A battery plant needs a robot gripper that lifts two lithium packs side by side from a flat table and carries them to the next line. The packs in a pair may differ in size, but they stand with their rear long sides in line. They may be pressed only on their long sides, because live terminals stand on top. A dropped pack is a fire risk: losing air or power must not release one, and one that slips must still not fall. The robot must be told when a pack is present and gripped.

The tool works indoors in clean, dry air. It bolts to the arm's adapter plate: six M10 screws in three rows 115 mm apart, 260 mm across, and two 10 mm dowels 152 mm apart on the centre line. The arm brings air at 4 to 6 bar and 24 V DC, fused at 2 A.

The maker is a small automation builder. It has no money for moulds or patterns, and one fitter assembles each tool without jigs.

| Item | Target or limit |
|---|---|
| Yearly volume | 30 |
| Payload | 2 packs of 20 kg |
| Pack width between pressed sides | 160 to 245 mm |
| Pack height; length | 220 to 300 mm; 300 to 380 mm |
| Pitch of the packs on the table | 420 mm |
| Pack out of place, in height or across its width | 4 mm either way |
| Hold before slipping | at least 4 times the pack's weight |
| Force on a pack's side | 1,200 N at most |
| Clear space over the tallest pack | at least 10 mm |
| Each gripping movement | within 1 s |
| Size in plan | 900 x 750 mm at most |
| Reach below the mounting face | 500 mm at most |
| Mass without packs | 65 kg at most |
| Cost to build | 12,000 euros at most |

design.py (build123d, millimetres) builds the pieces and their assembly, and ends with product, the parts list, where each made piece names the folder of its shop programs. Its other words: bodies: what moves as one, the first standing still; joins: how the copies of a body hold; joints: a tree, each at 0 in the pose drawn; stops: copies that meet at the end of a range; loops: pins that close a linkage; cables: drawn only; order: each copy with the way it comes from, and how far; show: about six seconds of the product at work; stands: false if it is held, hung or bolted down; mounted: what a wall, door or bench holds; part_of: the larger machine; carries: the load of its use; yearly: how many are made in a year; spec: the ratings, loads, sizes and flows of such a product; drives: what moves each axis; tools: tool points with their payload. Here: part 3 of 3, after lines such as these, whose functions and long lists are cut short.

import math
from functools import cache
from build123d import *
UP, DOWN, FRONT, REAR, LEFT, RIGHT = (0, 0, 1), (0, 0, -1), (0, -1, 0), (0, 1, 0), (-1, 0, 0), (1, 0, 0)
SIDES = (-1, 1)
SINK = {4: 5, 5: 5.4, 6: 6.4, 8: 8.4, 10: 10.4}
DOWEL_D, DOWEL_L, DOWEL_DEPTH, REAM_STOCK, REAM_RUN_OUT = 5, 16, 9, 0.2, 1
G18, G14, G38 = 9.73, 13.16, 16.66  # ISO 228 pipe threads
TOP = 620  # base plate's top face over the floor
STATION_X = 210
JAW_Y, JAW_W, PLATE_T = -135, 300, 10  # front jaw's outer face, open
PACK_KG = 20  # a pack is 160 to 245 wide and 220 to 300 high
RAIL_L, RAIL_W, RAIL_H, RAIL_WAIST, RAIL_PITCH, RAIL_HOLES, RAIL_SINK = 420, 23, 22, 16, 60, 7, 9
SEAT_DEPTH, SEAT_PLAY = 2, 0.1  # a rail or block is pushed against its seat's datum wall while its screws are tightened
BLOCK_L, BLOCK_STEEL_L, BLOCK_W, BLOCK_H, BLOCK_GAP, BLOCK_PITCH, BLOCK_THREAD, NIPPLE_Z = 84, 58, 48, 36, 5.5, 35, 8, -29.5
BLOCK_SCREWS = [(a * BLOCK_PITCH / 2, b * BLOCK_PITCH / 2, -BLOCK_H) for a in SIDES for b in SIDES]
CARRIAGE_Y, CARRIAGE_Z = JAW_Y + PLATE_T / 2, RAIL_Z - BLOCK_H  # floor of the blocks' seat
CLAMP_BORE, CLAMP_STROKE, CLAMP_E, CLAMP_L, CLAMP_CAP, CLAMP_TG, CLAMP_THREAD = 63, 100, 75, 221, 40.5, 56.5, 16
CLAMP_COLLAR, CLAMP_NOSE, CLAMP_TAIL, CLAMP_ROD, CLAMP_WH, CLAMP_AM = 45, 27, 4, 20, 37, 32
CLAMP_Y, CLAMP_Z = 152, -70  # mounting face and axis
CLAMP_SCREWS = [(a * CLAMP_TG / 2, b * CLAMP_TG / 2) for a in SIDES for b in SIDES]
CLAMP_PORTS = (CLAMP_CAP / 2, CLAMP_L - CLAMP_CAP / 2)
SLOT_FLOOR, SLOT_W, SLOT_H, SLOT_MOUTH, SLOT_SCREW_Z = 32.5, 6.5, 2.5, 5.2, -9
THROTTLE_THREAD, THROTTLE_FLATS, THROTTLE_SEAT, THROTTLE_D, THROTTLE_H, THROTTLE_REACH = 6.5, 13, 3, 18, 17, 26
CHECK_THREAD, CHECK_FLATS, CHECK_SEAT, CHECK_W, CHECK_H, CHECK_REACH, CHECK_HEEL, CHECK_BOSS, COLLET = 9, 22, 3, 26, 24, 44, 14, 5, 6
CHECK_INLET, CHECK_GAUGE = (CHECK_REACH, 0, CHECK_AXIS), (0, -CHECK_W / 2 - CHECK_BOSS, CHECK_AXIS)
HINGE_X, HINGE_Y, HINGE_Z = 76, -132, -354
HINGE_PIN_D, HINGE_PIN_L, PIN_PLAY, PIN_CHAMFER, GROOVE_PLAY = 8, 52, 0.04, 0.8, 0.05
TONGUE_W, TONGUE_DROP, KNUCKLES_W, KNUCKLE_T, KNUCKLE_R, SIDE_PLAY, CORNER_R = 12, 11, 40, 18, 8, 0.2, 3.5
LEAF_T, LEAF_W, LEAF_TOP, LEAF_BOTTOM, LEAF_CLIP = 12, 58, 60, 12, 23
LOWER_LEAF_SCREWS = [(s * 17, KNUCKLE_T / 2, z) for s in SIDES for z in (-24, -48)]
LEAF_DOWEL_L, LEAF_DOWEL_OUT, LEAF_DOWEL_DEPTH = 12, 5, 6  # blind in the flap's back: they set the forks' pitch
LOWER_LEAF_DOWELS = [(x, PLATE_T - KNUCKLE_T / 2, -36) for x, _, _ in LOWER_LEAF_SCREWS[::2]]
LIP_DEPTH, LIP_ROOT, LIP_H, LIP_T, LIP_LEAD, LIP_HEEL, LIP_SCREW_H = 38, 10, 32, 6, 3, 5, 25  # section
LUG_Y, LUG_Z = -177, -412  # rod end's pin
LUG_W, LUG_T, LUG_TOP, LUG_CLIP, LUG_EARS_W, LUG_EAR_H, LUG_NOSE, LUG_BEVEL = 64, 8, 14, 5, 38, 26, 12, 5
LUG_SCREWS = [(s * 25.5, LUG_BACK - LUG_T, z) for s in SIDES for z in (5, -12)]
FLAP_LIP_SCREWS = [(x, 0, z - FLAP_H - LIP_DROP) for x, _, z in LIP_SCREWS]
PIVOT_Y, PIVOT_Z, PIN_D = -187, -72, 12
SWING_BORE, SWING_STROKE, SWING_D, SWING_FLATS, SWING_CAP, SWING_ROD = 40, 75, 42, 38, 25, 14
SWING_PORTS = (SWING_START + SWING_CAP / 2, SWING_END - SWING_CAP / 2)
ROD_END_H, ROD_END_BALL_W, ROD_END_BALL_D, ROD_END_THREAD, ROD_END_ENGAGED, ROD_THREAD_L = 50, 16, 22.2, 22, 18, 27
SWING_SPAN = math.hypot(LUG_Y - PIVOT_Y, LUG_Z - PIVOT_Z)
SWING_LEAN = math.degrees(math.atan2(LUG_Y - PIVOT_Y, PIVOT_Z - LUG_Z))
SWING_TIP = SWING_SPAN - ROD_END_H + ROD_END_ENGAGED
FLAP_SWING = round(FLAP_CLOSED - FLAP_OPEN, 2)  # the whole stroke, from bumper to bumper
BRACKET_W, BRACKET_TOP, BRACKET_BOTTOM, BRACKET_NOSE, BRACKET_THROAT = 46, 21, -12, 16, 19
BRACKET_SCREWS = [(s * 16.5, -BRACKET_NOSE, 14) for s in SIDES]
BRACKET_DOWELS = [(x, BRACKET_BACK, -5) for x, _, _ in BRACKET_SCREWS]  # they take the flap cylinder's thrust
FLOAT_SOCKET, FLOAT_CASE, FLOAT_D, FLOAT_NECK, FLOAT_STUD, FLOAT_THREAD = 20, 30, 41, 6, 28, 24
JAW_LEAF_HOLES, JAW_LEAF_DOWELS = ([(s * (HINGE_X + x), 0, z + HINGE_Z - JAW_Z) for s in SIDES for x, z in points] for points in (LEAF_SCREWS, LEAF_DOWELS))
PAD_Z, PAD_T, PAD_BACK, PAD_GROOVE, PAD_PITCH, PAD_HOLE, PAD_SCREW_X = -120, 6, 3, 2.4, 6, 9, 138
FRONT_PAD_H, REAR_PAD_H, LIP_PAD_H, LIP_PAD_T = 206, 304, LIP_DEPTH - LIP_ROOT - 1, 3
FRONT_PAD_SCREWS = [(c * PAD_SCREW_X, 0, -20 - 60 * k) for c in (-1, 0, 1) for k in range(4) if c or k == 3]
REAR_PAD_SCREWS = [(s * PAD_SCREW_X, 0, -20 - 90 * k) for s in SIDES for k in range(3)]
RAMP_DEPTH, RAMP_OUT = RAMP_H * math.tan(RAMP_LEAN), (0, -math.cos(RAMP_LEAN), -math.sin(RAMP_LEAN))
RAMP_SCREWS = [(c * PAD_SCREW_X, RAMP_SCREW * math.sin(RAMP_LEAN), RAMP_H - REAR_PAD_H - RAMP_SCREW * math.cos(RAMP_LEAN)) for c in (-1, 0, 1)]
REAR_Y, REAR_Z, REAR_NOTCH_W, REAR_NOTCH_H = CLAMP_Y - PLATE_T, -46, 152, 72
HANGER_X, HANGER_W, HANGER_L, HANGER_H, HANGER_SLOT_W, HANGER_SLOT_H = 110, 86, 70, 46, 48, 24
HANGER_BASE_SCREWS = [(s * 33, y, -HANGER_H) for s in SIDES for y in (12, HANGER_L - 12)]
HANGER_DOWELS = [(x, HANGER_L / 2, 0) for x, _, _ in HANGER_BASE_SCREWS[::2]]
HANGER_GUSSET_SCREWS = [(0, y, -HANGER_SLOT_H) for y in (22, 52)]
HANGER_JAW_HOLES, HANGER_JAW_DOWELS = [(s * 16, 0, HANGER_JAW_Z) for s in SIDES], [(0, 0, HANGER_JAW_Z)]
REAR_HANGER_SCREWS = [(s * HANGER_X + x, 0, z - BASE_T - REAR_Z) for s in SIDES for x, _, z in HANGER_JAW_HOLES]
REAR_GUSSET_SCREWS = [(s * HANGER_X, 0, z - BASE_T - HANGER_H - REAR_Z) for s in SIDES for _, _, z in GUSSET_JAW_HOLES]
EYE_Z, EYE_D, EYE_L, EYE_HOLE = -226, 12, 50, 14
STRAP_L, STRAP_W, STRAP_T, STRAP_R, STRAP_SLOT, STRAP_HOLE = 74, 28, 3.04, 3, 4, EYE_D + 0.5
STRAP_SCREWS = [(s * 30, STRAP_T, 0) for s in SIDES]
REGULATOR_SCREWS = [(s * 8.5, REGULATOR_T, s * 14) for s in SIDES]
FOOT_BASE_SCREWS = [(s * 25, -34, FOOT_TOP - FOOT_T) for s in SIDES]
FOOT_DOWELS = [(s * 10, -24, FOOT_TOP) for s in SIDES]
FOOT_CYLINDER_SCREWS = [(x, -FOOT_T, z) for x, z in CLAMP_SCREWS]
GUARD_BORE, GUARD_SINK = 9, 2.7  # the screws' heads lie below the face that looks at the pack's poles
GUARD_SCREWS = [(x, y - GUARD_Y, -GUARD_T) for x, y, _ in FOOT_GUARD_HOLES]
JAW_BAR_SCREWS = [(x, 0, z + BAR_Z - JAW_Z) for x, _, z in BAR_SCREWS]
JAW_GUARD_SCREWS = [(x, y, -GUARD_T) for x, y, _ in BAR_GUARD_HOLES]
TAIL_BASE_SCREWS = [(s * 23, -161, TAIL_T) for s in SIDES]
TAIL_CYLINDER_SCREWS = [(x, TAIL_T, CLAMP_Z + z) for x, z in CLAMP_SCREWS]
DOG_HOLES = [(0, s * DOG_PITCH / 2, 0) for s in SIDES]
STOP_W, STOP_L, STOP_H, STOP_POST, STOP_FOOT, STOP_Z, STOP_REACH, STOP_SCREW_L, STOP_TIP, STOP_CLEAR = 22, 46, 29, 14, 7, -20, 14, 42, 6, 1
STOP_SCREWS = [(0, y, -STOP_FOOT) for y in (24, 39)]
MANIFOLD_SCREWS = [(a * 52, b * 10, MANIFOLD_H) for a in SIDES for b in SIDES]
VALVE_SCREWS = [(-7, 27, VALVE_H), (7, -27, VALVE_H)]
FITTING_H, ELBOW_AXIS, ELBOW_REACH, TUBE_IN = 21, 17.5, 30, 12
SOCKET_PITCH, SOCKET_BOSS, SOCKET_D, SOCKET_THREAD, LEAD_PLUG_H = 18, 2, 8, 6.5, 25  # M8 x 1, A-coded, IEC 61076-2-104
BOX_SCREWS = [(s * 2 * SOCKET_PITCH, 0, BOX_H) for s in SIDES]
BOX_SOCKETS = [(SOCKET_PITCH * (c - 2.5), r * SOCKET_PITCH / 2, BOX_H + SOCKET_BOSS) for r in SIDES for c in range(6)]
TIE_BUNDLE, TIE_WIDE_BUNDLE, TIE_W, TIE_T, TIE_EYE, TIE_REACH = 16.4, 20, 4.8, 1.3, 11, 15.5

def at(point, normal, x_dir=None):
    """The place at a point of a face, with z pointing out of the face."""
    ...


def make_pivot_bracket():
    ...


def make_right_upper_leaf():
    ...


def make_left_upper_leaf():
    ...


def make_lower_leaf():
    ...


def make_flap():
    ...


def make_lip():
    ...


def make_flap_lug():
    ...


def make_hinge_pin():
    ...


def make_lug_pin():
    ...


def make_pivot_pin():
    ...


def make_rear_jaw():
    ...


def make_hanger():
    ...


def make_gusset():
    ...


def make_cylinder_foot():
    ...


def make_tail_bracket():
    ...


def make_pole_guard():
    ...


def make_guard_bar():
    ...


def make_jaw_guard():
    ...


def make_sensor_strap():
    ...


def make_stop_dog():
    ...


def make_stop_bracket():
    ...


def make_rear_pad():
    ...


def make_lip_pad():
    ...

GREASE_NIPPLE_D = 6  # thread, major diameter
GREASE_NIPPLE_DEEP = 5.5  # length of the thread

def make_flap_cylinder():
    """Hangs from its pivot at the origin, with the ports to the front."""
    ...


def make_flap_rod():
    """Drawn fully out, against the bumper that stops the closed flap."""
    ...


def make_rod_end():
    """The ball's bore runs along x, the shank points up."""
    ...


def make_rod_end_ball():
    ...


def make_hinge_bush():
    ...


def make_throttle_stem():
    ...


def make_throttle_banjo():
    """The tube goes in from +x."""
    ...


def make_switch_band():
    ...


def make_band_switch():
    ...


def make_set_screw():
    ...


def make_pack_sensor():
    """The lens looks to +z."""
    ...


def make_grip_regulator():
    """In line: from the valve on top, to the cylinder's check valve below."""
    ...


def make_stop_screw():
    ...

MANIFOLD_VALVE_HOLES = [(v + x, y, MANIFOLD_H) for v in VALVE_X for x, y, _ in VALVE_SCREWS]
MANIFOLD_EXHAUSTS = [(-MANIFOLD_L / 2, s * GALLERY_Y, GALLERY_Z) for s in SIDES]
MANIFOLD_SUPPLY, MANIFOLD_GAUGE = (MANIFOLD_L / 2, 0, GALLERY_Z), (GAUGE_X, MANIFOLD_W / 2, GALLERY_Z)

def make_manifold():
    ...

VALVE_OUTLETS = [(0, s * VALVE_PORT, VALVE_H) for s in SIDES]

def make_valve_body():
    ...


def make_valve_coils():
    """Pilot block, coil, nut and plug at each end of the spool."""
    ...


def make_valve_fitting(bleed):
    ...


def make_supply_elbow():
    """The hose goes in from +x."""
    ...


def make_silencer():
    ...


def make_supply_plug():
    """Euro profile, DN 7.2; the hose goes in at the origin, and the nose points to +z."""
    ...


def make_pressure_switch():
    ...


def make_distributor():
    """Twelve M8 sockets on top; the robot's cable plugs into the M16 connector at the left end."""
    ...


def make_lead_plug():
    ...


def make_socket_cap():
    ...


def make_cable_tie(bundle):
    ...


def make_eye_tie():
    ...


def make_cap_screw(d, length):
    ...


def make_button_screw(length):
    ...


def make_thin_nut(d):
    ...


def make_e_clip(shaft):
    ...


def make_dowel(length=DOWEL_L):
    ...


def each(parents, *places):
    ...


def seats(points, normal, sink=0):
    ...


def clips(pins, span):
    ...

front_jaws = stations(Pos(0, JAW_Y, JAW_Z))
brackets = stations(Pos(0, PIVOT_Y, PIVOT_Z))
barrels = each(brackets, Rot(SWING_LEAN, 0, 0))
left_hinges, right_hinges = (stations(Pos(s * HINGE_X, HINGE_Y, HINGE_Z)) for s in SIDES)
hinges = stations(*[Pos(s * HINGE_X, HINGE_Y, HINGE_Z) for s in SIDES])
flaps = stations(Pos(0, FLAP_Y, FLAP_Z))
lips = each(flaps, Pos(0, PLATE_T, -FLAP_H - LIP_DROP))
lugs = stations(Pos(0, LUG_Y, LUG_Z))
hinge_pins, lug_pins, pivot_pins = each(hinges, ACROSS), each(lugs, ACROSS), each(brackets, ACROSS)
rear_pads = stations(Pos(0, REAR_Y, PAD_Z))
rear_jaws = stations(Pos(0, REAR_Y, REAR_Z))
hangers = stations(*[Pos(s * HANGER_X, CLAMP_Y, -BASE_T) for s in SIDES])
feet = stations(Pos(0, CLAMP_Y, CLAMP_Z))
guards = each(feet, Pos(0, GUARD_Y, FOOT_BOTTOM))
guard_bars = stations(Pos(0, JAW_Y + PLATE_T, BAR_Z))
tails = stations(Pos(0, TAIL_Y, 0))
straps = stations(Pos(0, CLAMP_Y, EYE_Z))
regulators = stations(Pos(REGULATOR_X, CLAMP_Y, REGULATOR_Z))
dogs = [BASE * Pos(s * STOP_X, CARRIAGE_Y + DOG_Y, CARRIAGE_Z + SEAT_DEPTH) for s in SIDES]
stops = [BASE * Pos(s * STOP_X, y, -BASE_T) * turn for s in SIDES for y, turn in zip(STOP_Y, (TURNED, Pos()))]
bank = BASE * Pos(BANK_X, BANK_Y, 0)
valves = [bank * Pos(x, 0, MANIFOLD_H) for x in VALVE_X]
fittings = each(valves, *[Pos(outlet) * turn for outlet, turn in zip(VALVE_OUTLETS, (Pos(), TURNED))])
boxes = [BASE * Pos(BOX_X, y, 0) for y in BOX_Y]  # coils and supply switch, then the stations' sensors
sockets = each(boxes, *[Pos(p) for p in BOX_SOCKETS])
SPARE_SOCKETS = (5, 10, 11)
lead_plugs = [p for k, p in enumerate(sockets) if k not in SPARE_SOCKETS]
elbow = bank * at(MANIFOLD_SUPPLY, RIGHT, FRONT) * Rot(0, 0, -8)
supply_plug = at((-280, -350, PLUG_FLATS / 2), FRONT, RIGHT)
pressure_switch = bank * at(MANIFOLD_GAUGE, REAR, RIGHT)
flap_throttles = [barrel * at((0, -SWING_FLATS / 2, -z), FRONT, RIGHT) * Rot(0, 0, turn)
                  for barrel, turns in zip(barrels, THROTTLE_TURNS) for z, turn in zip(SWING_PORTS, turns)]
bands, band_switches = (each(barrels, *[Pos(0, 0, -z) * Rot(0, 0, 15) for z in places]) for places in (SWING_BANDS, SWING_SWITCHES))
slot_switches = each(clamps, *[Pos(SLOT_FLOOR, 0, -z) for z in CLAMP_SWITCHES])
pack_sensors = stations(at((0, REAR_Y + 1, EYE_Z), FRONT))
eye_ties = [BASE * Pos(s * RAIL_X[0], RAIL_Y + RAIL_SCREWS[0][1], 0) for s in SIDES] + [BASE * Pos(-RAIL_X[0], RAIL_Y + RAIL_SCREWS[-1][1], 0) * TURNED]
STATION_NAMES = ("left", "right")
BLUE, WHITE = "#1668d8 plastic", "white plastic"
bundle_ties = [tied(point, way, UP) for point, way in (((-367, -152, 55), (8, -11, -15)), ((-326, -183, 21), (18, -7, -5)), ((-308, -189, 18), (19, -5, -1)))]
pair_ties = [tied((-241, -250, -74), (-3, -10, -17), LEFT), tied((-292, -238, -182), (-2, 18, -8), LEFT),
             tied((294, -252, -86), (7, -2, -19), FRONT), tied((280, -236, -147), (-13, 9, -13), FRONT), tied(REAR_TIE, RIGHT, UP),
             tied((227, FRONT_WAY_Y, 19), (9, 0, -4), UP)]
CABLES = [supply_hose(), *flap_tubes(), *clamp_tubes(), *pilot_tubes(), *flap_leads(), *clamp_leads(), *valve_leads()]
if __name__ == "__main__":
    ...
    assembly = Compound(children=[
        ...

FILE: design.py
        *[p * make_set_screw() for p in each(slot_switches, at((4, 0, SLOT_SCREW_Z), RIGHT))],  # Slot switch screw
        *[p * make_cylinder_foot() for p in feet],  # Cylinder foot
        *[p * make_cap_screw(8, 25) for p in each(feet, *seats(FOOT_CYLINDER_SCREWS, FRONT))],  # Cylinder screw
        *[p * make_cap_screw(8, 30) for p in each(feet, *seats(FOOT_BASE_SCREWS, DOWN))],  # Foot screw
        *[p * make_dowel() for p in each(feet, *seats(FOOT_DOWELS, UP, DOWEL_L / 2))],  # Foot dowel
        *[p * make_tail_bracket() for p in tails],  # Tail bracket
        *[p * make_cap_screw(6, 16) for p in each(tails, *seats(TAIL_BASE_SCREWS, UP))],  # Tail screw
        *[p * make_cap_screw(8, 16) for p in each(tails, *seats(TAIL_CYLINDER_SCREWS, REAR))],  # Tail cap screw
        *[p * make_pole_guard() for p in guards],  # Pole guard
        *[p * make_button_screw(10) for p in each(guards, *seats(GUARD_SCREWS, DOWN, GUARD_SINK))],  # Guard screw
        *[p * make_guard_bar() for p in guard_bars],  # Guard bar
        *[p * make_cap_screw(4, 12) for p in each(front_jaws, *seats(JAW_BAR_SCREWS, FRONT, SINK[4]))],  # Guard bar screw
        *[p * make_jaw_guard() for p in guard_bars],  # Jaw guard
        *[p * make_button_screw(10) for p in each(guard_bars, *seats(JAW_GUARD_SCREWS, DOWN, GUARD_SINK))],  # Jaw guard screw
        *[p * make_stop_dog() for p in dogs],  # Stop dog
        *[p * make_cap_screw(5, 16) for p in each(dogs, *seats(DOG_HOLES, DOWN, SINK[5] - PLATE_T - SEAT_DEPTH))],  # Dog screw
        *[p * make_stop_bracket() for p in stops],  # Stop bracket
        *[p * make_cap_screw(5, 16) for p in each(stops, *seats(STOP_SCREWS, DOWN))],  # Stop bracket screw
        *[p * make_stop_screw() for p in each(stops, at((0, -STOP_REACH, STOP_Z), FRONT))],  # Stop screw
        *[p * make_thin_nut(8) for p in each(stops, at((0, STOP_POST, STOP_Z), REAR, RIGHT))],  # Stop nut
        *[p * make_left_upper_leaf() for p in left_hinges],  # Left upper leaf
        *[p * make_right_upper_leaf() for p in right_hinges],  # Right upper leaf
        *[p * make_cap_screw(5, 16) for p in each(front_jaws, *seats(JAW_LEAF_HOLES, FRONT, SINK[5] - LEAF_T))],  # Upper leaf screw
        *[p * make_dowel() for p in each(front_jaws, *seats(JAW_LEAF_DOWELS, FRONT, DOWEL_L / 2))],  # Upper leaf dowel
        *[p * make_hinge_bush() for p in each(hinges, at((-TONGUE_W / 2, 0, 0), LEFT), at((TONGUE_W / 2, 0, 0), RIGHT))],  # Hinge bush
        *[p * make_hinge_pin() for p in hinge_pins],  # Hinge pin
        *[p * make_e_clip(HINGE_PIN_D) for p in clips(hinge_pins, KNUCKLES_W)],  # Hinge pin ring
        *[p * make_lower_leaf() for p in hinges],  # Lower leaf
        *[p * make_cap_screw(5, 12) for p in each(hinges, *seats(LOWER_LEAF_SCREWS, REAR, SINK[5]))],  # Lower leaf screw
        *[p * make_dowel(LEAF_DOWEL_L) for p in each(hinges, *seats(LOWER_LEAF_DOWELS, REAR, LEAF_DOWEL_OUT))],  # Lower leaf dowel
        *[p * make_flap() for p in flaps],  # Flap
        *[p * make_lip() for p in lips],  # Lip
        *[p * make_lip_pad() for p in each(lips, Pos(0, LIP_DEPTH, LIP_T))],  # Lip pad
        *[p * make_cap_screw(6, 12) for p in each(flaps, *seats(FLAP_LIP_SCREWS, FRONT, SINK[6]))],  # Lip screw
        *[p * make_flap_lug() for p in lugs],  # Flap lug
        *[p * make_cap_screw(5, 16) for p in each(lugs, *seats(LUG_SCREWS, FRONT))],  # Lug screw
        *[p * make_lug_pin() for p in lug_pins],  # Lug pin
        *[p * make_e_clip(PIN_D) for p in clips(lug_pins, LUG_EARS_W)],  # Lug pin ring
        *[p * make_pivot_bracket() for p in brackets],  # Pivot bracket
        *[p * make_cap_screw(5, 55) for p in each(brackets, *seats(BRACKET_SCREWS, FRONT, SINK[5]))],  # Pivot bracket screw
        *[p * make_dowel() for p in each(brackets, *seats(BRACKET_DOWELS, REAR, DOWEL_L / 2))],  # Bracket dowel
        *[p * make_pivot_pin() for p in pivot_pins],  # Pivot pin
        *[p * make_e_clip(PIN_D) for p in clips(pivot_pins, BRACKET_W)],  # Pivot pin ring
        *[p * make_flap_cylinder() for p in barrels],  # Flap cylinder
        *[p * make_flap_rod() for p in barrels],  # Flap rod
        *[p * make_thin_nut(12) for p in each(barrels, Pos(0, 0, ROD_END_H - SWING_SPAN))],  # Flap rod nut
        *[p * make_rod_end() for p in each(barrels, Pos(0, 0, -SWING_SPAN))],  # Rod end
        *[p * make_rod_end_ball() for p in lugs],  # Rod end ball
        *[p * make_throttle_stem() for p in flap_throttles],  # Flap throttle stem
        *[p * make_throttle_banjo() for p in flap_throttles],  # Flap throttle banjo
        *[p * make_switch_band() for p in bands],  # Switch band
        *[p * make_band_switch() for p in band_switches],  # Band switch
        *[p * make_hanger() for p in hangers],  # Hanger
        *[p * make_cap_screw(8, 50) for p in each(hangers, *seats(HANGER_BASE_SCREWS, DOWN, SINK[8]))],  # Hanger screw
        *[p * make_dowel() for p in each(hangers, *seats(HANGER_DOWELS, UP, DOWEL_L / 2))],  # Hanger dowel
        *[p * make_gusset() for p in each(hangers, Pos(0, 0, -HANGER_H))],  # Gusset
        *[p * make_cap_screw(6, 30) for p in each(hangers, *seats(HANGER_GUSSET_SCREWS, UP, SINK[6]))],  # Gusset screw
        *[p * make_rear_jaw() for p in rear_jaws],  # Rear jaw
        *[p * make_cap_screw(6, 16) for p in each(rear_jaws, *seats(REAR_HANGER_SCREWS + REAR_GUSSET_SCREWS, FRONT, SINK[6]))],  # Rear jaw screw
        *[p * make_dowel() for p in each(hangers, *seats(HANGER_JAW_DOWELS, FRONT, DOWEL_L / 2))],  # Rear jaw dowel
        *[p * make_rear_pad() for p in rear_pads],  # Rear pad
        *[p * make_button_screw(10) for p in each(rear_pads, *seats(REAR_PAD_SCREWS, FRONT, -PAD_BACK), *seats(RAMP_SCREWS, RAMP_OUT, -PAD_BACK))],  # Rear pad screw
        *[p * make_sensor_strap() for p in straps],  # Sensor strap
        *[p * make_cap_screw(4, 12) for p in each(straps, *seats(STRAP_SCREWS, REAR))],  # Strap screw
        *[p * make_pack_sensor() for p in pack_sensors],  # Pack sensor
        *[p * make_thin_nut(12) for p in each(straps, at((0, 0, 0), FRONT), at((0, STRAP_T, 0), REAR))],  # Sensor nut
        *[p * make_grip_regulator() for p in regulators],  # Grip regulator
        *[p * make_cap_screw(4, 30) for p in each(regulators, *seats(REGULATOR_SCREWS, REAR))],  # Regulator screw
        bank * make_manifold(),  # Manifold-1
        *[p * make_cap_screw(4, 35) for p in each([bank], *seats(MANIFOLD_SCREWS, UP))],  # Manifold screw
        *[p * make_valve_body() for p in valves[:2]],  # Flap valve body
        *[p * make_valve_coils() for p in valves[:2]],  # Flap valve coils
        *[p * make_valve_body() for p in valves[2:]],  # Clamp valve body
        *[p * make_valve_coils() for p in valves[2:]],  # Clamp valve coils
        *[p * make_cap_screw(3, 40) for p in each(valves, *seats(VALVE_SCREWS, UP))],  # Valve screw
        *[p * make_valve_fitting(bleed=True) for p in fittings[:4]],  # Flap valve fitting
        *[p * make_valve_fitting(bleed=False) for p in fittings[4:]],  # Clamp valve fitting
        elbow * make_supply_elbow(),  # Supply elbow-1
        supply_plug * make_supply_plug(),  # Supply plug-1
        *[p * make_silencer() for p in each([bank], *seats(MANIFOLD_EXHAUSTS, LEFT))],  # Silencer
        pressure_switch * make_pressure_switch(),  # Pressure switch-1
        *[p * make_distributor() for p in boxes],  # Distributor
        *[p * make_cap_screw(4, 25) for p in each(boxes, *seats(BOX_SCREWS, UP, SINK[4]))],  # Box screw
        *[p * make_lead_plug() for p in lead_plugs],  # Lead plug
        *[sockets[k] * make_socket_cap() for k in SPARE_SOCKETS],  # Socket cap
        *[p * make_eye_tie() for p in eye_ties],  # Eye tie
        *[p * make_cap_screw(6, 16) for p in each(eye_ties, Pos(0, 0, TIE_EYE))],  # Tie screw
        *[p * make_cable_tie(TIE_WIDE_BUNDLE) for p in bundle_ties],  # Bundle tie
        *[p * make_cable_tie(TIE_BUNDLE) for p in pair_ties],  # Pair tie
    ])


def made(folder, material="aluminium 6061-T6", finish="anodised aluminium"):
    return {"folder": folder, "material": material, "finish": finish}


def unit(name, material, finish, grams, *threads):
    return {"bought": name, "material": material, "finish": finish, "grams": grams, **({"threads": [t for group in threads for t in group]} if threads else {})}


def standard(name, finish="blackened steel"):
    return {"bought": name, "finish": finish}


def thread(points, normal, d, pitch, depth, male=False):
    """Threads that run from the points into the piece, or from its shoulder to its tip."""
    return [{"male": male, "d": d, "pitch": pitch, "from": list(p), "to": list(Vector(p) - Vector(normal) * depth)} for p in points]


ORIGIN = [(0, 0, 0)]
GREY, GREEN, BLACK = "#a3a3a0 anodised aluminium", "#0c4a30 plastic", "black plastic"
GUIDE = "profile rail and carriage 25, low, 420 long, two carriages, 26.5 kN"
CLAMP = "ISO air cylinder 63 x 100, magnetic piston, 1870 N at 6 bar"
SWING = "round air cylinder 40 x 75, rear pivot, magnetic piston, 754 N at 6 bar"
FLAP_VALVE, CLAMP_VALVE = (f"pneumatic solenoid valve 5/3, G1/4, 24 V DC 3 W, two coils, spring-centred, {middle} middle, for a manifold" for middle in ("closed", "vented"))
BAND_SWITCH = "reed cylinder switch on a band clamp for bore 40, 24 V 100 mA, two-wire lead"
ROD_END = "female rod end M12 x 1.25, right-hand, bore 12, 19 kN"
THROTTLE = "meter-out speed controller elbow G1/8, 8 mm tube, 10 bar"
CHECK = "pilot check valve on a G3/8 banjo screw, with meter-out speed controller, bleed button and G1/8 gauge port, 8 mm tube, 4 mm pilot, 10 bar"
BELTING = "green PVC conveyor belting with lengthwise ribs, 6 thick, cut to size and punched"

PIECES = {
    "Base plate": made("base_plate"),
    "Carriage plate": made("carriage_plate", finish=GREY),
    "Outer carriage plate": made("outer_carriage_plate", finish=GREY),
    "Front jaw": made("front_jaw", finish=GREY),
    "Rib": made("rib", finish=GREY),
    "Drive plate": made("drive_plate", finish=GREY),
    "Pivot bracket": made("pivot_bracket"),
    "Left upper leaf": made("left_upper_leaf"),
    "Right upper leaf": made("right_upper_leaf"),
    "Lower leaf": made("lower_leaf"),
    "Flap": made("flap"),
    "Lip": made("lip"),
    "Flap lug": made("flap_lug"),
    "Toe strip": made("toe_strip"),
    "Rear jaw": made("rear_jaw", finish=GREY),
    "Hanger": made("hanger"),
    "Gusset": made("gusset"),
    "Cylinder foot": made("cylinder_foot", finish="#222326 anodised aluminium"),
    "Stop bracket": made("stop_bracket"),
    "Stop dog": made("stop_dog", "steel C45", "blackened steel"),
    "Link": made("link", "steel C45", "blackened steel"),
    "Hinge pin": made("hinge_pin", "steel C45", "blackened steel"),
    "Lug pin": made("lug_pin", "steel C45", "blackened steel"),
    "Pivot pin": made("pivot_pin", "steel C45", "blackened steel"),
    "Tail bracket": made("tail_bracket", "aluminium 5052-H32", "white paint"),
    "Sensor strap": made("sensor_strap", "aluminium 5052-H32", "aluminium"),
    "Pole guard": made("pole_guard", "phenolic laminate", BLACK),
    "Guard bar": made("guard_bar"),
    "Jaw guard": made("jaw_guard", "phenolic laminate", BLACK),
    "Front pad": unit(f"{BELTING}, {JAW_W} x {FRONT_PAD_H}", "PVC", GREEN, 355),
    "Rear pad": unit(f"{BELTING}, {JAW_W} x {REAR_PAD_H}", "PVC", GREEN, 525),
    "Lip pad": unit(f"green PVC conveyor belting, plain, {LIP_PAD_T} thick, cut to size, {JAW_W} x {LIP_PAD_H}", "PVC", GREEN, 29),
    "Rail": unit(GUIDE, "bearing steel", "ground steel", 1350),
    "Guide block": unit(GUIDE, "bearing steel", "blackened steel", 440, thread(BLOCK_SCREWS, DOWN, 6, 1, BLOCK_THREAD), thread([(0, -BLOCK_L / 2, NIPPLE_Z)], FRONT, 6, 1, BLOCK_THREAD)),

    "Grease nipple": unit("grease nipple M6, DIN 71412 B, 45 degrees", "zinc steel", "zinc steel", 6.1, thread(ORIGIN, UP, GREASE_NIPPLE_D, 1, GREASE_NIPPLE_DEEP, True)),
    "Clamp cylinder": unit(CLAMP, "aluminium", "#6e7072 paint", 1630, thread([(x, y, 0) for x, y in CLAMP_SCREWS], UP, 8, 1.25, CLAMP_THREAD),
                           thread([(x, y, -CLAMP_L) for x, y in CLAMP_SCREWS], DOWN, 8, 1.25, CLAMP_THREAD), thread([(0, -CLAMP_E / 2, -z) for z in CLAMP_PORTS], FRONT, G38, 1.337, 10)),
    "Clamp rod": unit(CLAMP, "chromed steel C45", "chrome", 670, thread([(0, 0, CLAMP_WH)], DOWN, 16, 1.5, CLAMP_AM, True)),
    "Floating joint": unit("floating rod coupling M16 x 1.5, 10 kN", "steel", "blackened steel", 380, thread(ORIGIN, DOWN, 16, 1.5, FLOAT_THREAD),
                           thread([(0, 0, FLOAT_SOCKET + FLOAT_CASE + FLOAT_NECK)], DOWN, 16, 1.5, FLOAT_STUD, True)),
    "Flap cylinder": unit(SWING, "stainless steel 304 and aluminium", "stainless steel", 400, thread([(0, -SWING_FLATS / 2, -z) for z in SWING_PORTS], FRONT, G18, 0.907, 8)),
    "Flap rod": unit(SWING, "chromed steel C45", "chrome", 250, thread([(0, 0, ROD_THREAD_L - SWING_TIP)], UP, 12, 1.25, ROD_THREAD_L, True)),
    "Rod end": unit(ROD_END, "zinc steel", "zinc steel", 81, thread([(0, 0, ROD_END_H)], UP, 12, 1.25, ROD_END_THREAD)),
    "Rod end ball": unit(ROD_END, "bearing steel", "chrome", 26),
    "Hinge bush": unit("flanged composite bush 8 x 10 x 5.5, flange 15", "mild steel strip with sintered bronze and PTFE lining", "bronze", 1.9),
    "Flap throttle stem": unit(THROTTLE, "brass", "brass", 18, thread(ORIGIN, UP, G18, 0.907, THROTTLE_THREAD, True)),
    "Flap throttle banjo": unit(THROTTLE, "pbt", BLACK, 6),
    "Check valve stem": unit(CHECK, "brass", "nickel", 52, thread(ORIGIN, UP, G38, 1.337, CHECK_THREAD, True)),
    "Check valve": unit(CHECK, "aluminium", "anodised aluminium", 70, thread([CHECK_GAUGE], FRONT, G18, 0.907, 8)),
    "Grip switch": unit("differential pressure switch G1/8, 4 mm reference port, 1 to 10 bar, 24 V 100 mA, with lead", "brass", "nickel", 55, thread(ORIGIN, UP, G18, 0.907, 7, True)),
    "Reference fitting": unit("push-in pneumatic fitting G1/8, 4 mm tube, straight, 10 bar", "brass", "nickel", 13, thread(ORIGIN, UP, G18, 0.907, 6, True)),
    "Grip regulator": unit("in-line pressure regulator with return-flow check and lock nut, 0.5 to 4 bar, 8 mm push-in ports", "pbt and brass", BLACK, 50),
    "Switch band": unit(BAND_SWITCH, "stainless steel 304", "stainless steel", 8),
    "Band switch": unit(BAND_SWITCH, "pa6", BLACK, 6),
    "Slot switch": unit("reed cylinder switch for a T-slot, 24 V 100 mA, two-wire lead", "pa6", BLACK, 4, thread([(4, 0, SLOT_SCREW_Z)], RIGHT, 3, 0.5, 3.8)),
    "Slot switch screw": standard("ISO4026 M3x4"),
    "Pack sensor": unit("diffuse photoelectric sensor M12 x 1, PNP, 24 V 20 mA, 100 mm", "brass", "nickel", 25, thread(ORIGIN, UP, EYE_D, 1, EYE_L, True)),
    "Stop screw": unit("stop screw M8 with urethane tip and hexagon socket", "steel", "zinc steel", 14, thread([(0, 0, -STOP_TIP)], UP, 8, 1.25, STOP_SCREW_L - STOP_TIP, True)),
    "Manifold": unit("valve manifold, four stations at 23 mm, G1/4, with gauge port and gaskets", "aluminium", "anodised aluminium", 370, thread(MANIFOLD_VALVE_HOLES, UP, 3, 0.5, 7),
                     thread(MANIFOLD_EXHAUSTS, LEFT, G14, 1.337, 10), thread([MANIFOLD_SUPPLY], RIGHT, G14, 1.337, 10), thread([MANIFOLD_GAUGE], REAR, G18, 0.907, 8)),
    "Flap valve body": unit(FLAP_VALVE, "aluminium", "aluminium", 134, thread(VALVE_OUTLETS, UP, G14, 1.337, 10)),
    "Flap valve coils": unit(FLAP_VALVE, "pa6 over copper", BLACK, 189),
    "Flap valve fitting": unit("push-in pneumatic fitting G1/4 with bleed button, 8 mm tube, straight, 10 bar", "brass", "nickel", 26, thread(ORIGIN, UP, G14, 1.337, 7, True)),
    "Clamp valve body": unit(CLAMP_VALVE, "aluminium", "aluminium", 134, thread(VALVE_OUTLETS, UP, G14, 1.337, 10)),
    "Clamp valve coils": unit(CLAMP_VALVE, "pa6 over copper", BLACK, 189),
    "Clamp valve fitting": unit("push-in pneumatic fitting G1/4, 8 mm tube, straight, 10 bar", "brass", "nickel", 23, thread(ORIGIN, UP, G14, 1.337, 7, True)),
    "Supply elbow": unit("push-in elbow G1/4, 12 mm tube, swivelling, 10 bar", "brass and pbt", "#55585a plastic", 27, thread(ORIGIN, UP, G14, 1.337, 7, True)),
    "Supply plug": unit("quick-coupling air plug DN 7.2, push-in for a 12 mm hose, 10 bar", "brass", "nickel", 35),
    "Silencer": unit("flat exhaust silencer G1/4", "sintered bronze", "bronze", 10, thread(ORIGIN, UP, G14, 1.337, 7, True)),
    "Pressure switch": unit("pressure switch G1/8, 1 to 10 bar, 24 V 100 mA, with lead", "brass", "nickel", 50, thread(ORIGIN, UP, G18, 0.907, 7, True)),
    "Distributor": unit("passive distributor box IP67, 12 sockets M8 A with 3 pins, M16 connector with 14 poles, 24 V 4 A", "pbt", "#3a3d40 plastic", 120,
                        thread(BOX_SOCKETS, UP, SOCKET_D, 1, SOCKET_THREAD + 1.5)),
    "Lead plug": unit("moulded cable plug M8 A, 3 pins, straight, 60 V, 3 A", "tpu and brass", BLACK, 5, thread(ORIGIN, UP, SOCKET_D, 1, SOCKET_THREAD, True)),
    "Socket cap": unit("sealing cap for an M8 socket", "pa66", BLACK, 0.7, thread(ORIGIN, UP, SOCKET_D, 1, SOCKET_THREAD, True)),
    "Eye tie": unit("cable tie 4.8 x 200, stand-off screw eye M6, nylon, 220 N", "pa66", WHITE, 2),
    "Bundle tie": {**unit("nylon tie round four tubes, 4.8 wide, cut off", "pa66", WHITE, 0.7), "flexible": True},
    "Pair tie": {**unit("nylon tie round two tubes, 4.8 wide, cut off", "pa66", WHITE, 0.6), "flexible": True},
    "Jaw dowel": standard("ISO2338 5x16", "steel"),
    "Foot dowel": standard("ISO2338 5x16", "steel"),
    "Hanger dowel": standard("ISO2338 5x16", "steel"),
    "Bracket dowel": standard("ISO2338 5x16", "steel"),
    "Rear jaw dowel": standard("ISO2338 5x16", "steel"),
    "Upper leaf dowel": standard("ISO2338 5x16", "steel"),
    "Lower leaf dowel": standard("ISO2338 5x12", "steel"),
    "Hinge pin ring": standard("DIN6799 6"),
    "Lug pin ring": standard("DIN6799 9"),
    "Pivot pin ring": standard("DIN6799 9"),
    "Link nut": standard("ISO4035 M16x1.5", "zinc steel"),
    "Clamp rod nut": standard("ISO4035 M16x1.5", "zinc steel"),
    "Flap rod nut": standard("ISO4035 M12x1.25", "zinc steel"),
    "Sensor nut": standard("ISO4035 M12x1", "zinc steel"),
    "Stop nut": standard("ISO4035 M8", "zinc steel"),
    # Every screw goes in with medium threadlocker.
    **{name: standard("ISO7380 M4x10") for name in ("Front pad screw", "Rear pad screw", "Guard screw", "Jaw guard screw")},
    **{f"{name} screw": standard(f"ISO4762 {size}") for name, size in {
        "Rail": "M6x25", "Block": "M6x10", "Jaw": "M5x16", "Rib": "M5x30", "Toe": "M4x10", "Drive plate": "M8x30", "Link": "M10x25", "Cylinder": "M8x25", "Foot": "M8x30",
        "Tail": "M6x16", "Tail cap": "M8x16", "Dog": "M5x16", "Stop bracket": "M5x16", "Upper leaf": "M5x16", "Lower leaf": "M5x12", "Lip": "M6x12",
        "Lug": "M5x16", "Pivot bracket": "M5x55", "Hanger": "M8x50", "Gusset": "M6x30", "Rear jaw": "M6x16", "Strap": "M4x12", "Guard bar": "M4x12",
        "Regulator": "M4x30", "Manifold": "M4x35", "Valve": "M3x40", "Box": "M4x25", "Tie": "M6x16"}.items()},
}


def some(piece, count, k=0):
    """The k-th set of so many copies."""
    return [f"{piece}-{k * count + n + 1}" for n in range(count)]


def owned(k, counts):
    return [name for piece, count in counts.items() for name in some(piece, count, k)]


def put(copies, way=None, travel=40):
    return {"put": copies, "from": way, "travel": travel} if way else {"put": copies}


def group(name, steps, way, travel):
    return [{"group": name, "steps": steps}, put([f"@{name}"], way, travel)]


def station_bodies(k):
    side = STATION_NAMES[k]
    return {
        f"{side} jaw": owned(k, {
            "Front jaw": 1, "Rib": 2, "Rib screw": 2, "Carriage plate": 1, "Outer carriage plate": 1, "Guide block": 4, "Grease nipple": 4, "Block screw": 16, "Jaw screw": 6, "Jaw dowel": 4,
            "Front pad": 1, "Front pad screw": len(FRONT_PAD_SCREWS), "Toe strip": 1, "Toe screw": 4, "Guard bar": 1, "Guard bar screw": 2, "Jaw guard": 1, "Jaw guard screw": 2, "Drive plate": 1, "Drive plate screw": 4,
            "Link": 1, "Link screw": 1, "Link nut": 1, "Floating joint": 1, "Clamp rod nut": 1, "Clamp rod": 1, "Stop dog": 1, "Dog screw": 2,
            "Left upper leaf": 1, "Right upper leaf": 1, "Upper leaf screw": 8, "Upper leaf dowel": 4, "Hinge bush": 4,
            "Pivot bracket": 1, "Pivot bracket screw": 2, "Bracket dowel": 2, "Pivot pin": 1, "Pivot pin ring": 2}),
        f"{side} flap": owned(k, {
            "Flap": 1, "Lower leaf": 2, "Lower leaf screw": 8, "Lower leaf dowel": 4, "Hinge pin": 2, "Hinge pin ring": 4, "Lip": 1, "Lip pad": 1, "Lip screw": 4,
            "Flap lug": 1, "Lug screw": 4, "Lug pin": 1, "Lug pin ring": 2, "Rod end ball": 1}),
        f"{side} barrel": owned(k, {"Flap cylinder": 1, "Flap throttle stem": 2, "Flap throttle banjo": 2, "Switch band": 2, "Band switch": 2, "Pair tie": 2}),
        f"{side} rod": owned(k, {"Flap rod": 1, "Flap rod nut": 1, "Rod end": 1})}


def station_joints(k):
    side, x = STATION_NAMES[k], SIDES[k] * STATION_X
    lean = math.radians(SWING_LEAN)
    return [
        {"name": f"{side} clamp", "type": "slide", "on": "frame", "moves": f"{side} jaw", "at": [x, CARRIAGE_Y, TOP + CLAMP_Z], "axis": REAR, "range": [0, CLAMP_STROKE]},
        {"name": f"{side} flap", "type": "hinge", "on": f"{side} jaw", "moves": f"{side} flap", "at": [x, HINGE_Y, TOP + HINGE_Z], "axis": LEFT, "range": [0, FLAP_SWING]},
        {"name": f"{side} barrel pivot", "type": "hinge", "on": f"{side} jaw", "moves": f"{side} barrel", "at": [x, PIVOT_Y, TOP + PIVOT_Z], "axis": LEFT},
        {"name": f"{side} flap stroke", "type": "slide", "on": f"{side} barrel", "moves": f"{side} rod", "at": [x, LUG_Y, TOP + LUG_Z], "axis": [0, -math.sin(lean), math.cos(lean)]}]


def station_joins(k):
    n = k + 1
    return [
        *[[rib, f"Front jaw-{n}", "weld"] for rib in some("Rib", 2, k)],  # TIG fillets on both sides, filler 5356
        *[[dowel, f"Front jaw-{n}", "press"] for dowel in some("Jaw dowel", 4, k)],
        *[[dowel, f"Cylinder foot-{n}", "press"] for dowel in some("Foot dowel", 2, k)],
        *[[dowel, f"Pivot bracket-{n}", "press"] for dowel in some("Bracket dowel", 2, k)],
        *[[dowel, f"Hanger-{h + 1}", "press"] for h in (2 * k, 2 * k + 1) for dowel in some("Hanger dowel", 2, h) + some("Rear jaw dowel", 1, h)],
        *[[dowel, f"{hand} upper leaf-{n}", "press"] for h, hand in enumerate(("Left", "Right")) for dowel in some("Upper leaf dowel", 2, 2 * k + h)],
        *[[dowel, f"Lower leaf-{h + 1}", "press"] for h in (2 * k, 2 * k + 1) for dowel in some("Lower leaf dowel", 2, h)],
        *[[bush, f"{hand} upper leaf-{n}", "press"] for h, hand in enumerate(("Left", "Right")) for bush in some("Hinge bush", 2, 2 * k + h)],
        # Two-part belt cement on primed faces
        [f"Front pad-{n}", f"Front jaw-{n}", "glue"], [f"Rear pad-{n}", f"Rear jaw-{n}", "glue"], [f"Lip pad-{n}", f"Lip-{n}", "glue"],
        *[[band, f"Flap cylinder-{n}", "clamp"] for band in some("Switch band", 2, k)]]


def station_order(k):
    side, n, s = STATION_NAMES[k], k + 1, SIDES[k]

    def one(*pieces):
        return [f"{piece}-{n}" for piece in pieces]

    def ringed(pin, ring, m):
        return [put([f"{pin}-{m + 1}"], RIGHT if m % 2 else LEFT, 60), put(some(ring, 2, m), FRONT, 25)]

    lean = math.radians(SWING_LEAN)
    along, port = (0, math.sin(lean), -math.cos(lean)), (0, -math.cos(lean), -math.sin(lean))
    # The rails' seats are cut in one set-up, so all rail screws are tightened at once.
    steps = [put(some("Rail", 2, k), DOWN), put(some("Rail screw", 2 * RAIL_HOLES, k), DOWN)]
    for m, way in zip((2 * k, 2 * k + 1), (REAR, FRONT)):
        steps += [put([f"Stop bracket-{m + 1}"], DOWN), put(some("Stop bracket screw", 2, m), DOWN),
                  put([f"Stop screw-{m + 1}"], way, 50), put([f"Stop nut-{m + 1}"], FRONT if way == REAR else REAR, 40)]
    steps += group(f"{side} clamp drive", [
        put(one("Clamp cylinder", "Clamp rod")), put(one("Cylinder foot"), FRONT, 180), put(some("Cylinder screw", 4, k), FRONT), put(some("Foot dowel", 2, k), UP),
        *[put(one(piece), FRONT) for piece in ("Clamp rod nut", "Floating joint", "Link nut", "Link")],
        *[put([f"Check valve stem-{m}", f"Check valve-{m}"], DOWN) for m in (2 * k + 1, 2 * k + 2)],
        put(one("Grip switch"), REAR, 20), put(one("Reference fitting"), FRONT, 20),
        *[put([switch], REAR, 200) for switch in some("Slot switch", 2, k)], put(some("Slot switch screw", 2, k), RIGHT, 15)], DOWN, 160)
    steps += [put(some("Foot screw", 2, k), DOWN), put(one("Tail bracket"), REAR, 200), put(some("Tail cap screw", 4, k), REAR), put(some("Tail screw", 2, k), UP)]
    # Each hanger finds its own two dowel holes; the rear jaw then goes onto one dowel of each, with a hole and a slot.
    for m in (2 * k, 2 * k + 1):
        steps += group(f"hanger {m + 1}", [put([f"Hanger-{m + 1}"]), put([f"Gusset-{m + 1}"], DOWN), put(some("Gusset screw", 2, m), UP, 60),
                                           put(some("Hanger dowel", 2, m), UP), put(some("Rear jaw dowel", 1, m), FRONT)], DOWN, 140)
    nuts, pad_screws = some("Sensor nut", 2, k), some("Rear pad screw", len(REAR_PAD_SCREWS + RAMP_SCREWS), k)
    steps += [put(some("Hanger screw", 8, k), DOWN, 70), {"put": one("Rear jaw"), "path": [[0, -20, 0], [0, 0, -120]]}, put(some("Rear jaw screw", 10, k), FRONT),
              *group(f"{side} pack sensor", [put(one("Pack sensor")), put(one("Sensor strap"), FRONT), put(nuts[:1], FRONT), put(nuts[1:], REAR, 50)], REAR, 40),
              put(some("Strap screw", 2, k), REAR), put(one("Grip regulator"), REAR), put(some("Regulator screw", 2, k), REAR),
              put(one("Rear pad"), FRONT), put(pad_screws[:len(REAR_PAD_SCREWS)], FRONT), put(pad_screws[len(REAR_PAD_SCREWS):], RAMP_OUT)]
    inner, outer = 2 * k, 2 * k + 1

    def nipples(m):
        return [put([nipple], way) for nipple, way in zip(some("Grease nipple", 2, m), (FRONT, REAR))]

    jaw = [{"group": f"{side} weldment", "steps": [put(one("Front jaw")), put(some("Rib", 2, k), FRONT)]}, put([f"@{side} weldment"]), put(some("Jaw dowel", 4, k), UP)]
    # The inner blocks are screwed home on the bench, against their seat's wall, before a rib covers one of their screws.
    jaw += group(f"{side} inner carriage", [put(one("Carriage plate")), put(some("Guide block", 2, inner), UP), put(some("Block screw", 8, inner), DOWN), *nipples(inner)], UP, 40)
    jaw += [put(one("Outer carriage plate"), UP), put(some("Jaw screw", 6, k), UP, 60), put(some("Rib screw", 2, k), DOWN),
            put(one("Drive plate"), FRONT), put(some("Drive plate screw", 4, k), FRONT),
            put(one("Front pad"), REAR), put(some("Front pad screw", len(FRONT_PAD_SCREWS), k), REAR), put(one("Toe strip"), REAR), put(some("Toe screw", 4, k), FRONT),
            put(one("Guard bar"), REAR), put(some("Guard bar screw", 2, k), FRONT)]
    for m, leaf in zip((2 * k, 2 * k + 1), one("Left upper leaf", "Right upper leaf")):
        bushes = some("Hinge bush", 2, m)
        jaw += group(f"hinge {m + 1}", [put([leaf]), put(bushes[:1], LEFT), put(bushes[1:], RIGHT), put(some("Upper leaf dowel", 2, m), REAR)], FRONT, 40)
    flap = [put(one("Flap"))]
    for m in (2 * k, 2 * k + 1):
        flap += group(f"fork {m + 1}", [put([f"Lower leaf-{m + 1}"]), put(some("Lower leaf dowel", 2, m), FRONT)], REAR, 40)
    flap += [put(some("Lower leaf screw", 8, k), REAR), put(one("Lip"), REAR), put(some("Lip screw", 4, k), FRONT),
             put(one("Lip pad"), REAR), put(one("Flap lug"), FRONT), put(some("Lug screw", 4, k), FRONT)]
    jaw += [put(some("Upper leaf screw", 8, k), FRONT), *group(f"{side} flap", flap, DOWN, 50)]
    jaw += ringed("Hinge pin", "Hinge pin ring", 2 * k) + ringed("Hinge pin", "Hinge pin ring", 2 * k + 1)
    # The outer blocks wait on their rail; the jaw runs in under them, and they are screwed on where they stand.
    steps += [put([block], FRONT, 200) for block in some("Guide block", 2, outer)[::-1]]
    steps += [*group(f"{side} front jaw", jaw, FRONT, 260), put(some("Block screw", 8, outer), DOWN), *nipples(outer), put(one("Link screw"), FRONT)]
    steps += group(f"{side} flap drive", [
        put(one("Flap cylinder", "Flap rod")), *[put([f"Switch band-{m}", f"Band switch-{m}"], along, 260) for m in (2 * k + 1, 2 * k + 2)],
        *[put([f"Flap throttle stem-{m}", f"Flap throttle banjo-{m}"], port) for m in (2 * k + 1, 2 * k + 2)],
        put(one("Flap rod nut"), along), put(one("Rod end", "Rod end ball"), along), put(one("Pivot bracket"), REAR, 50), put(some("Bracket dowel", 2, k), REAR),
        *ringed("Pivot pin", "Pivot pin ring", k)], FRONT, 100)
    return steps + [put(some("Pivot bracket screw", 2, k), FRONT, 70), *ringed("Lug pin", "Lug pin ring", k),
                    {"put": one("Stop dog"), "path": [[0, 40, 0], [0, 0, -460]]}, put(some("Dog screw", 2, k), DOWN),
                    put(one("Jaw guard"), REAR), put(some("Jaw guard screw", 2, k), DOWN),  # it covers the dog's screws
                    put(one("Pole guard"), DOWN), put(some("Guard screw", 2, k), DOWN)]


def bank_order():
    steps = [put(["Manifold-1"]), put(["Supply elbow-1"], RIGHT), put(some("Silencer", 2), LEFT), put(["Pressure switch-1"], REAR)]
    for k, (kind, m) in enumerate((kind, m) for kind in ("Flap", "Clamp") for m in range(2)):
        valve = [put([f"{kind} valve body-{m + 1}", f"{kind} valve coils-{m + 1}"]), put(some(f"{kind} valve fitting", 2, m), UP)]
        steps += [*group(f"valve {k + 1}", valve, UP, 80), put(some("Valve screw", 2, k), UP, 60)]
    return [*group("valve bank", steps, UP, 40), put(some("Manifold screw", 4), UP, 100), put(some("Distributor", 2), UP), put(some("Box screw", 4), UP),
            put(some("Lead plug", len(lead_plugs)), UP), put(some("Socket cap", len(SPARE_SOCKETS)), UP),
            put(some("Eye tie", len(eye_ties)), UP), put(some("Tie screw", len(eye_ties)), UP), put(["Supply plug-1"], UP),
            {"put": some("Bundle tie", len(bundle_ties)) + some("Pair tie", len(pair_ties)), "in_place": "tied"}]


def both(joint, value):
    return {f"{side} {joint}": value for side in STATION_NAMES}


GRIP_MPA, FULL_GRIP_MPA, AIR_MPA, PEAK_MPA = 0.35, 0.4, 0.5, 0.6  # the regulators' setting and upper end, the usual supply and the highest
GRIP, PEAK_GRIP = (round(p * math.pi / 4 * (CLAMP_BORE ** 2 - CLAMP_ROD ** 2), -1) for p in (GRIP_MPA, FULL_GRIP_MPA))
FLAP_TORQUE, PEAK_TORQUE = (int(p * math.pi / 4 * (SWING_BORE ** 2 - SWING_ROD ** 2) * (HINGE_Y - LUG_Y) / 1000) for p in (AIR_MPA, PEAK_MPA))
PACK_Z = PAD_Z - FRONT_PAD_H / 2

product = {
    "name": "Twin-station pneumatic battery pack gripper",
    "yearly": 30,
    "pieces": PIECES,
    "bodies": {"frame": ["Base plate-1"], **station_bodies(0), **station_bodies(1)},
    "joins": station_joins(0) + station_joins(1),
    "joints": station_joints(0) + station_joints(1),
    "loops": [{"between": [f"{side} rod", f"{side} flap"], "at": [s * STATION_X, LUG_Y, TOP + LUG_Z], "axis": RIGHT} for side, s in zip(STATION_NAMES, SIDES)],
    # Each piston ends on its cylinder's caps; the link sets where the jaw stands then, and the rod end where the flap does.
    "stops": [{"joint": f"{side} {axis.lower()}", "at": end, "between": [f"{axis} rod-{k + 1}", f"{axis} cylinder-{k + 1}"]}
              for k, side in enumerate(STATION_NAMES) for axis, travel in (("Clamp", CLAMP_STROKE), ("Flap", FLAP_SWING)) for end in (0, travel)],
    # Both drives are rated pulling, their weaker way, and the flap at its shortest lever. The pilot check valves in its ports are each clamp's brake.
    "drives": [drive for k, side in enumerate(STATION_NAMES) for drive in (
        {"joint": f"{side} clamp", "by": [f"Clamp cylinder-{k + 1}", f"Clamp rod-{k + 1}"], "rated": GRIP, "peak": PEAK_GRIP, "speed": 150, "brake": True},
        {"joint": f"{side} flap", "by": [f"Flap cylinder-{k + 1}", f"Flap rod-{k + 1}"], "rated": FLAP_TORQUE, "peak": PEAK_TORQUE, "speed": 130})],
    "tools": [{"on": f"Lip-{k + 1}", "at": list((lip * Pos(0, LIP_DEPTH - LIP_PAD_H / 2, LIP_T)).position), "payload_kg": PACK_KG} for k, lip in enumerate(lips)],
    # Air: 4 to 6 bar from the robot's dress pack, 12 mm hose -> elbow -> manifold, whose pressure switch opens under 4 bar; two silencers take the exhaust.
    #   Valves 1, 2 (5/3, closed middle) -> 8 mm tubes along the front -> throttles of the left, right flap cylinder.
    #     A flap's coil is let go at the end of its swing, which shuts each flap's air off from the manifold and from the other drives.
    #   Valves 4, 3 (5/3, vented middle) -> 8 mm tubes along the rear -> pilot check valves in both ports of the left, right clamp cylinder.
    #     Each line pilots the other's check valve through a 4 mm tube. The line that grips passes a regulator: 3.5 bar gives 980 N.
    #     No tube holds the gripping air, so a burst hose or a pulled tube leaves the pack gripped.
    #   Bleed buttons on the check valves and on the flap valves' fittings let the air out for service.
    # 24 V DC, 1.3 A at most, from the robot's cabinet (fused there at 2 A) -> M16 connectors of the two distributors. Every lead ends there in an M8 plug.
    #   First distributor: 8 robot outputs -> 8 two-core leads -> valve coils, 3 W (125 mA) each, with diodes in their plugs; 1 input <- the manifold's pressure switch.
    #   Second distributor: 8 inputs <- two-core leads <- 4 band switches (flaps) and 4 slot switches (clamps);
    #     4 inputs <- three-core leads <- 2 pack sensors (20 mA each) and 2 grip switches.
    #   A grip switch makes when the rod side stands 3 bar over the cap side (820 N), which it never does while the jaw runs against its throttle.
    #     The robot lifts only with that switch made and the "no pack" slot switch open.
    #   The cabinet's stop button cuts the coils' 24 V and vents the hose. All four spools spring to the middle: the clamps' lines and pilots
    #     are vented, so both check valves shut, and the flaps' lines are closed. Jaws and flaps stop where they are, and the packs stay held.
    "cables": CABLES,
    "order": [put(["Base plate-1"]), *station_order(0), *station_order(1), *bank_order()],
    "show": [{"move": both("flap", FLAP_SWING), "seconds": 1}, {"move": both("clamp", CLAMP_STROKE), "seconds": 1}, {"move": both("flap", 0), "seconds": 1},
             {"move": both("flap", FLAP_SWING), "seconds": 1}, {"move": both("clamp", 0), "seconds": 1}, {"move": both("flap", 0), "seconds": 1}],
    "stands": False,
    "mounted": ["Base plate-1"],
    "part_of": "industrial robot",
    "carries": [{"on": [f"Lip-{k + 1}"], "newtons": round(PACK_KG * 9.81)} for k in range(2)],
    "spec": {"grams": 51400,
             "volts": 24,
             "flows": [{"of": "air", "bar": 6, "in": list((elbow * Pos(ELBOW_REACH - 4, 0, ELBOW_AXIS)).position), "out": list((valves[0] * Pos(0, 0, 6)).position), "bore": 5}],
             # With the regulators wide open
             "loads": [{"on": f"{jaw}-{k + 1}", "newtons": PEAK_GRIP, "way": way, "at": [s * STATION_X, y, TOP + PACK_Z]}
                       for k, s in enumerate(SIDES) for jaw, way, y in (("Front jaw", FRONT, JAW_Y + PLATE_T), ("Rear jaw", REAR, REAR_Y))]},
}
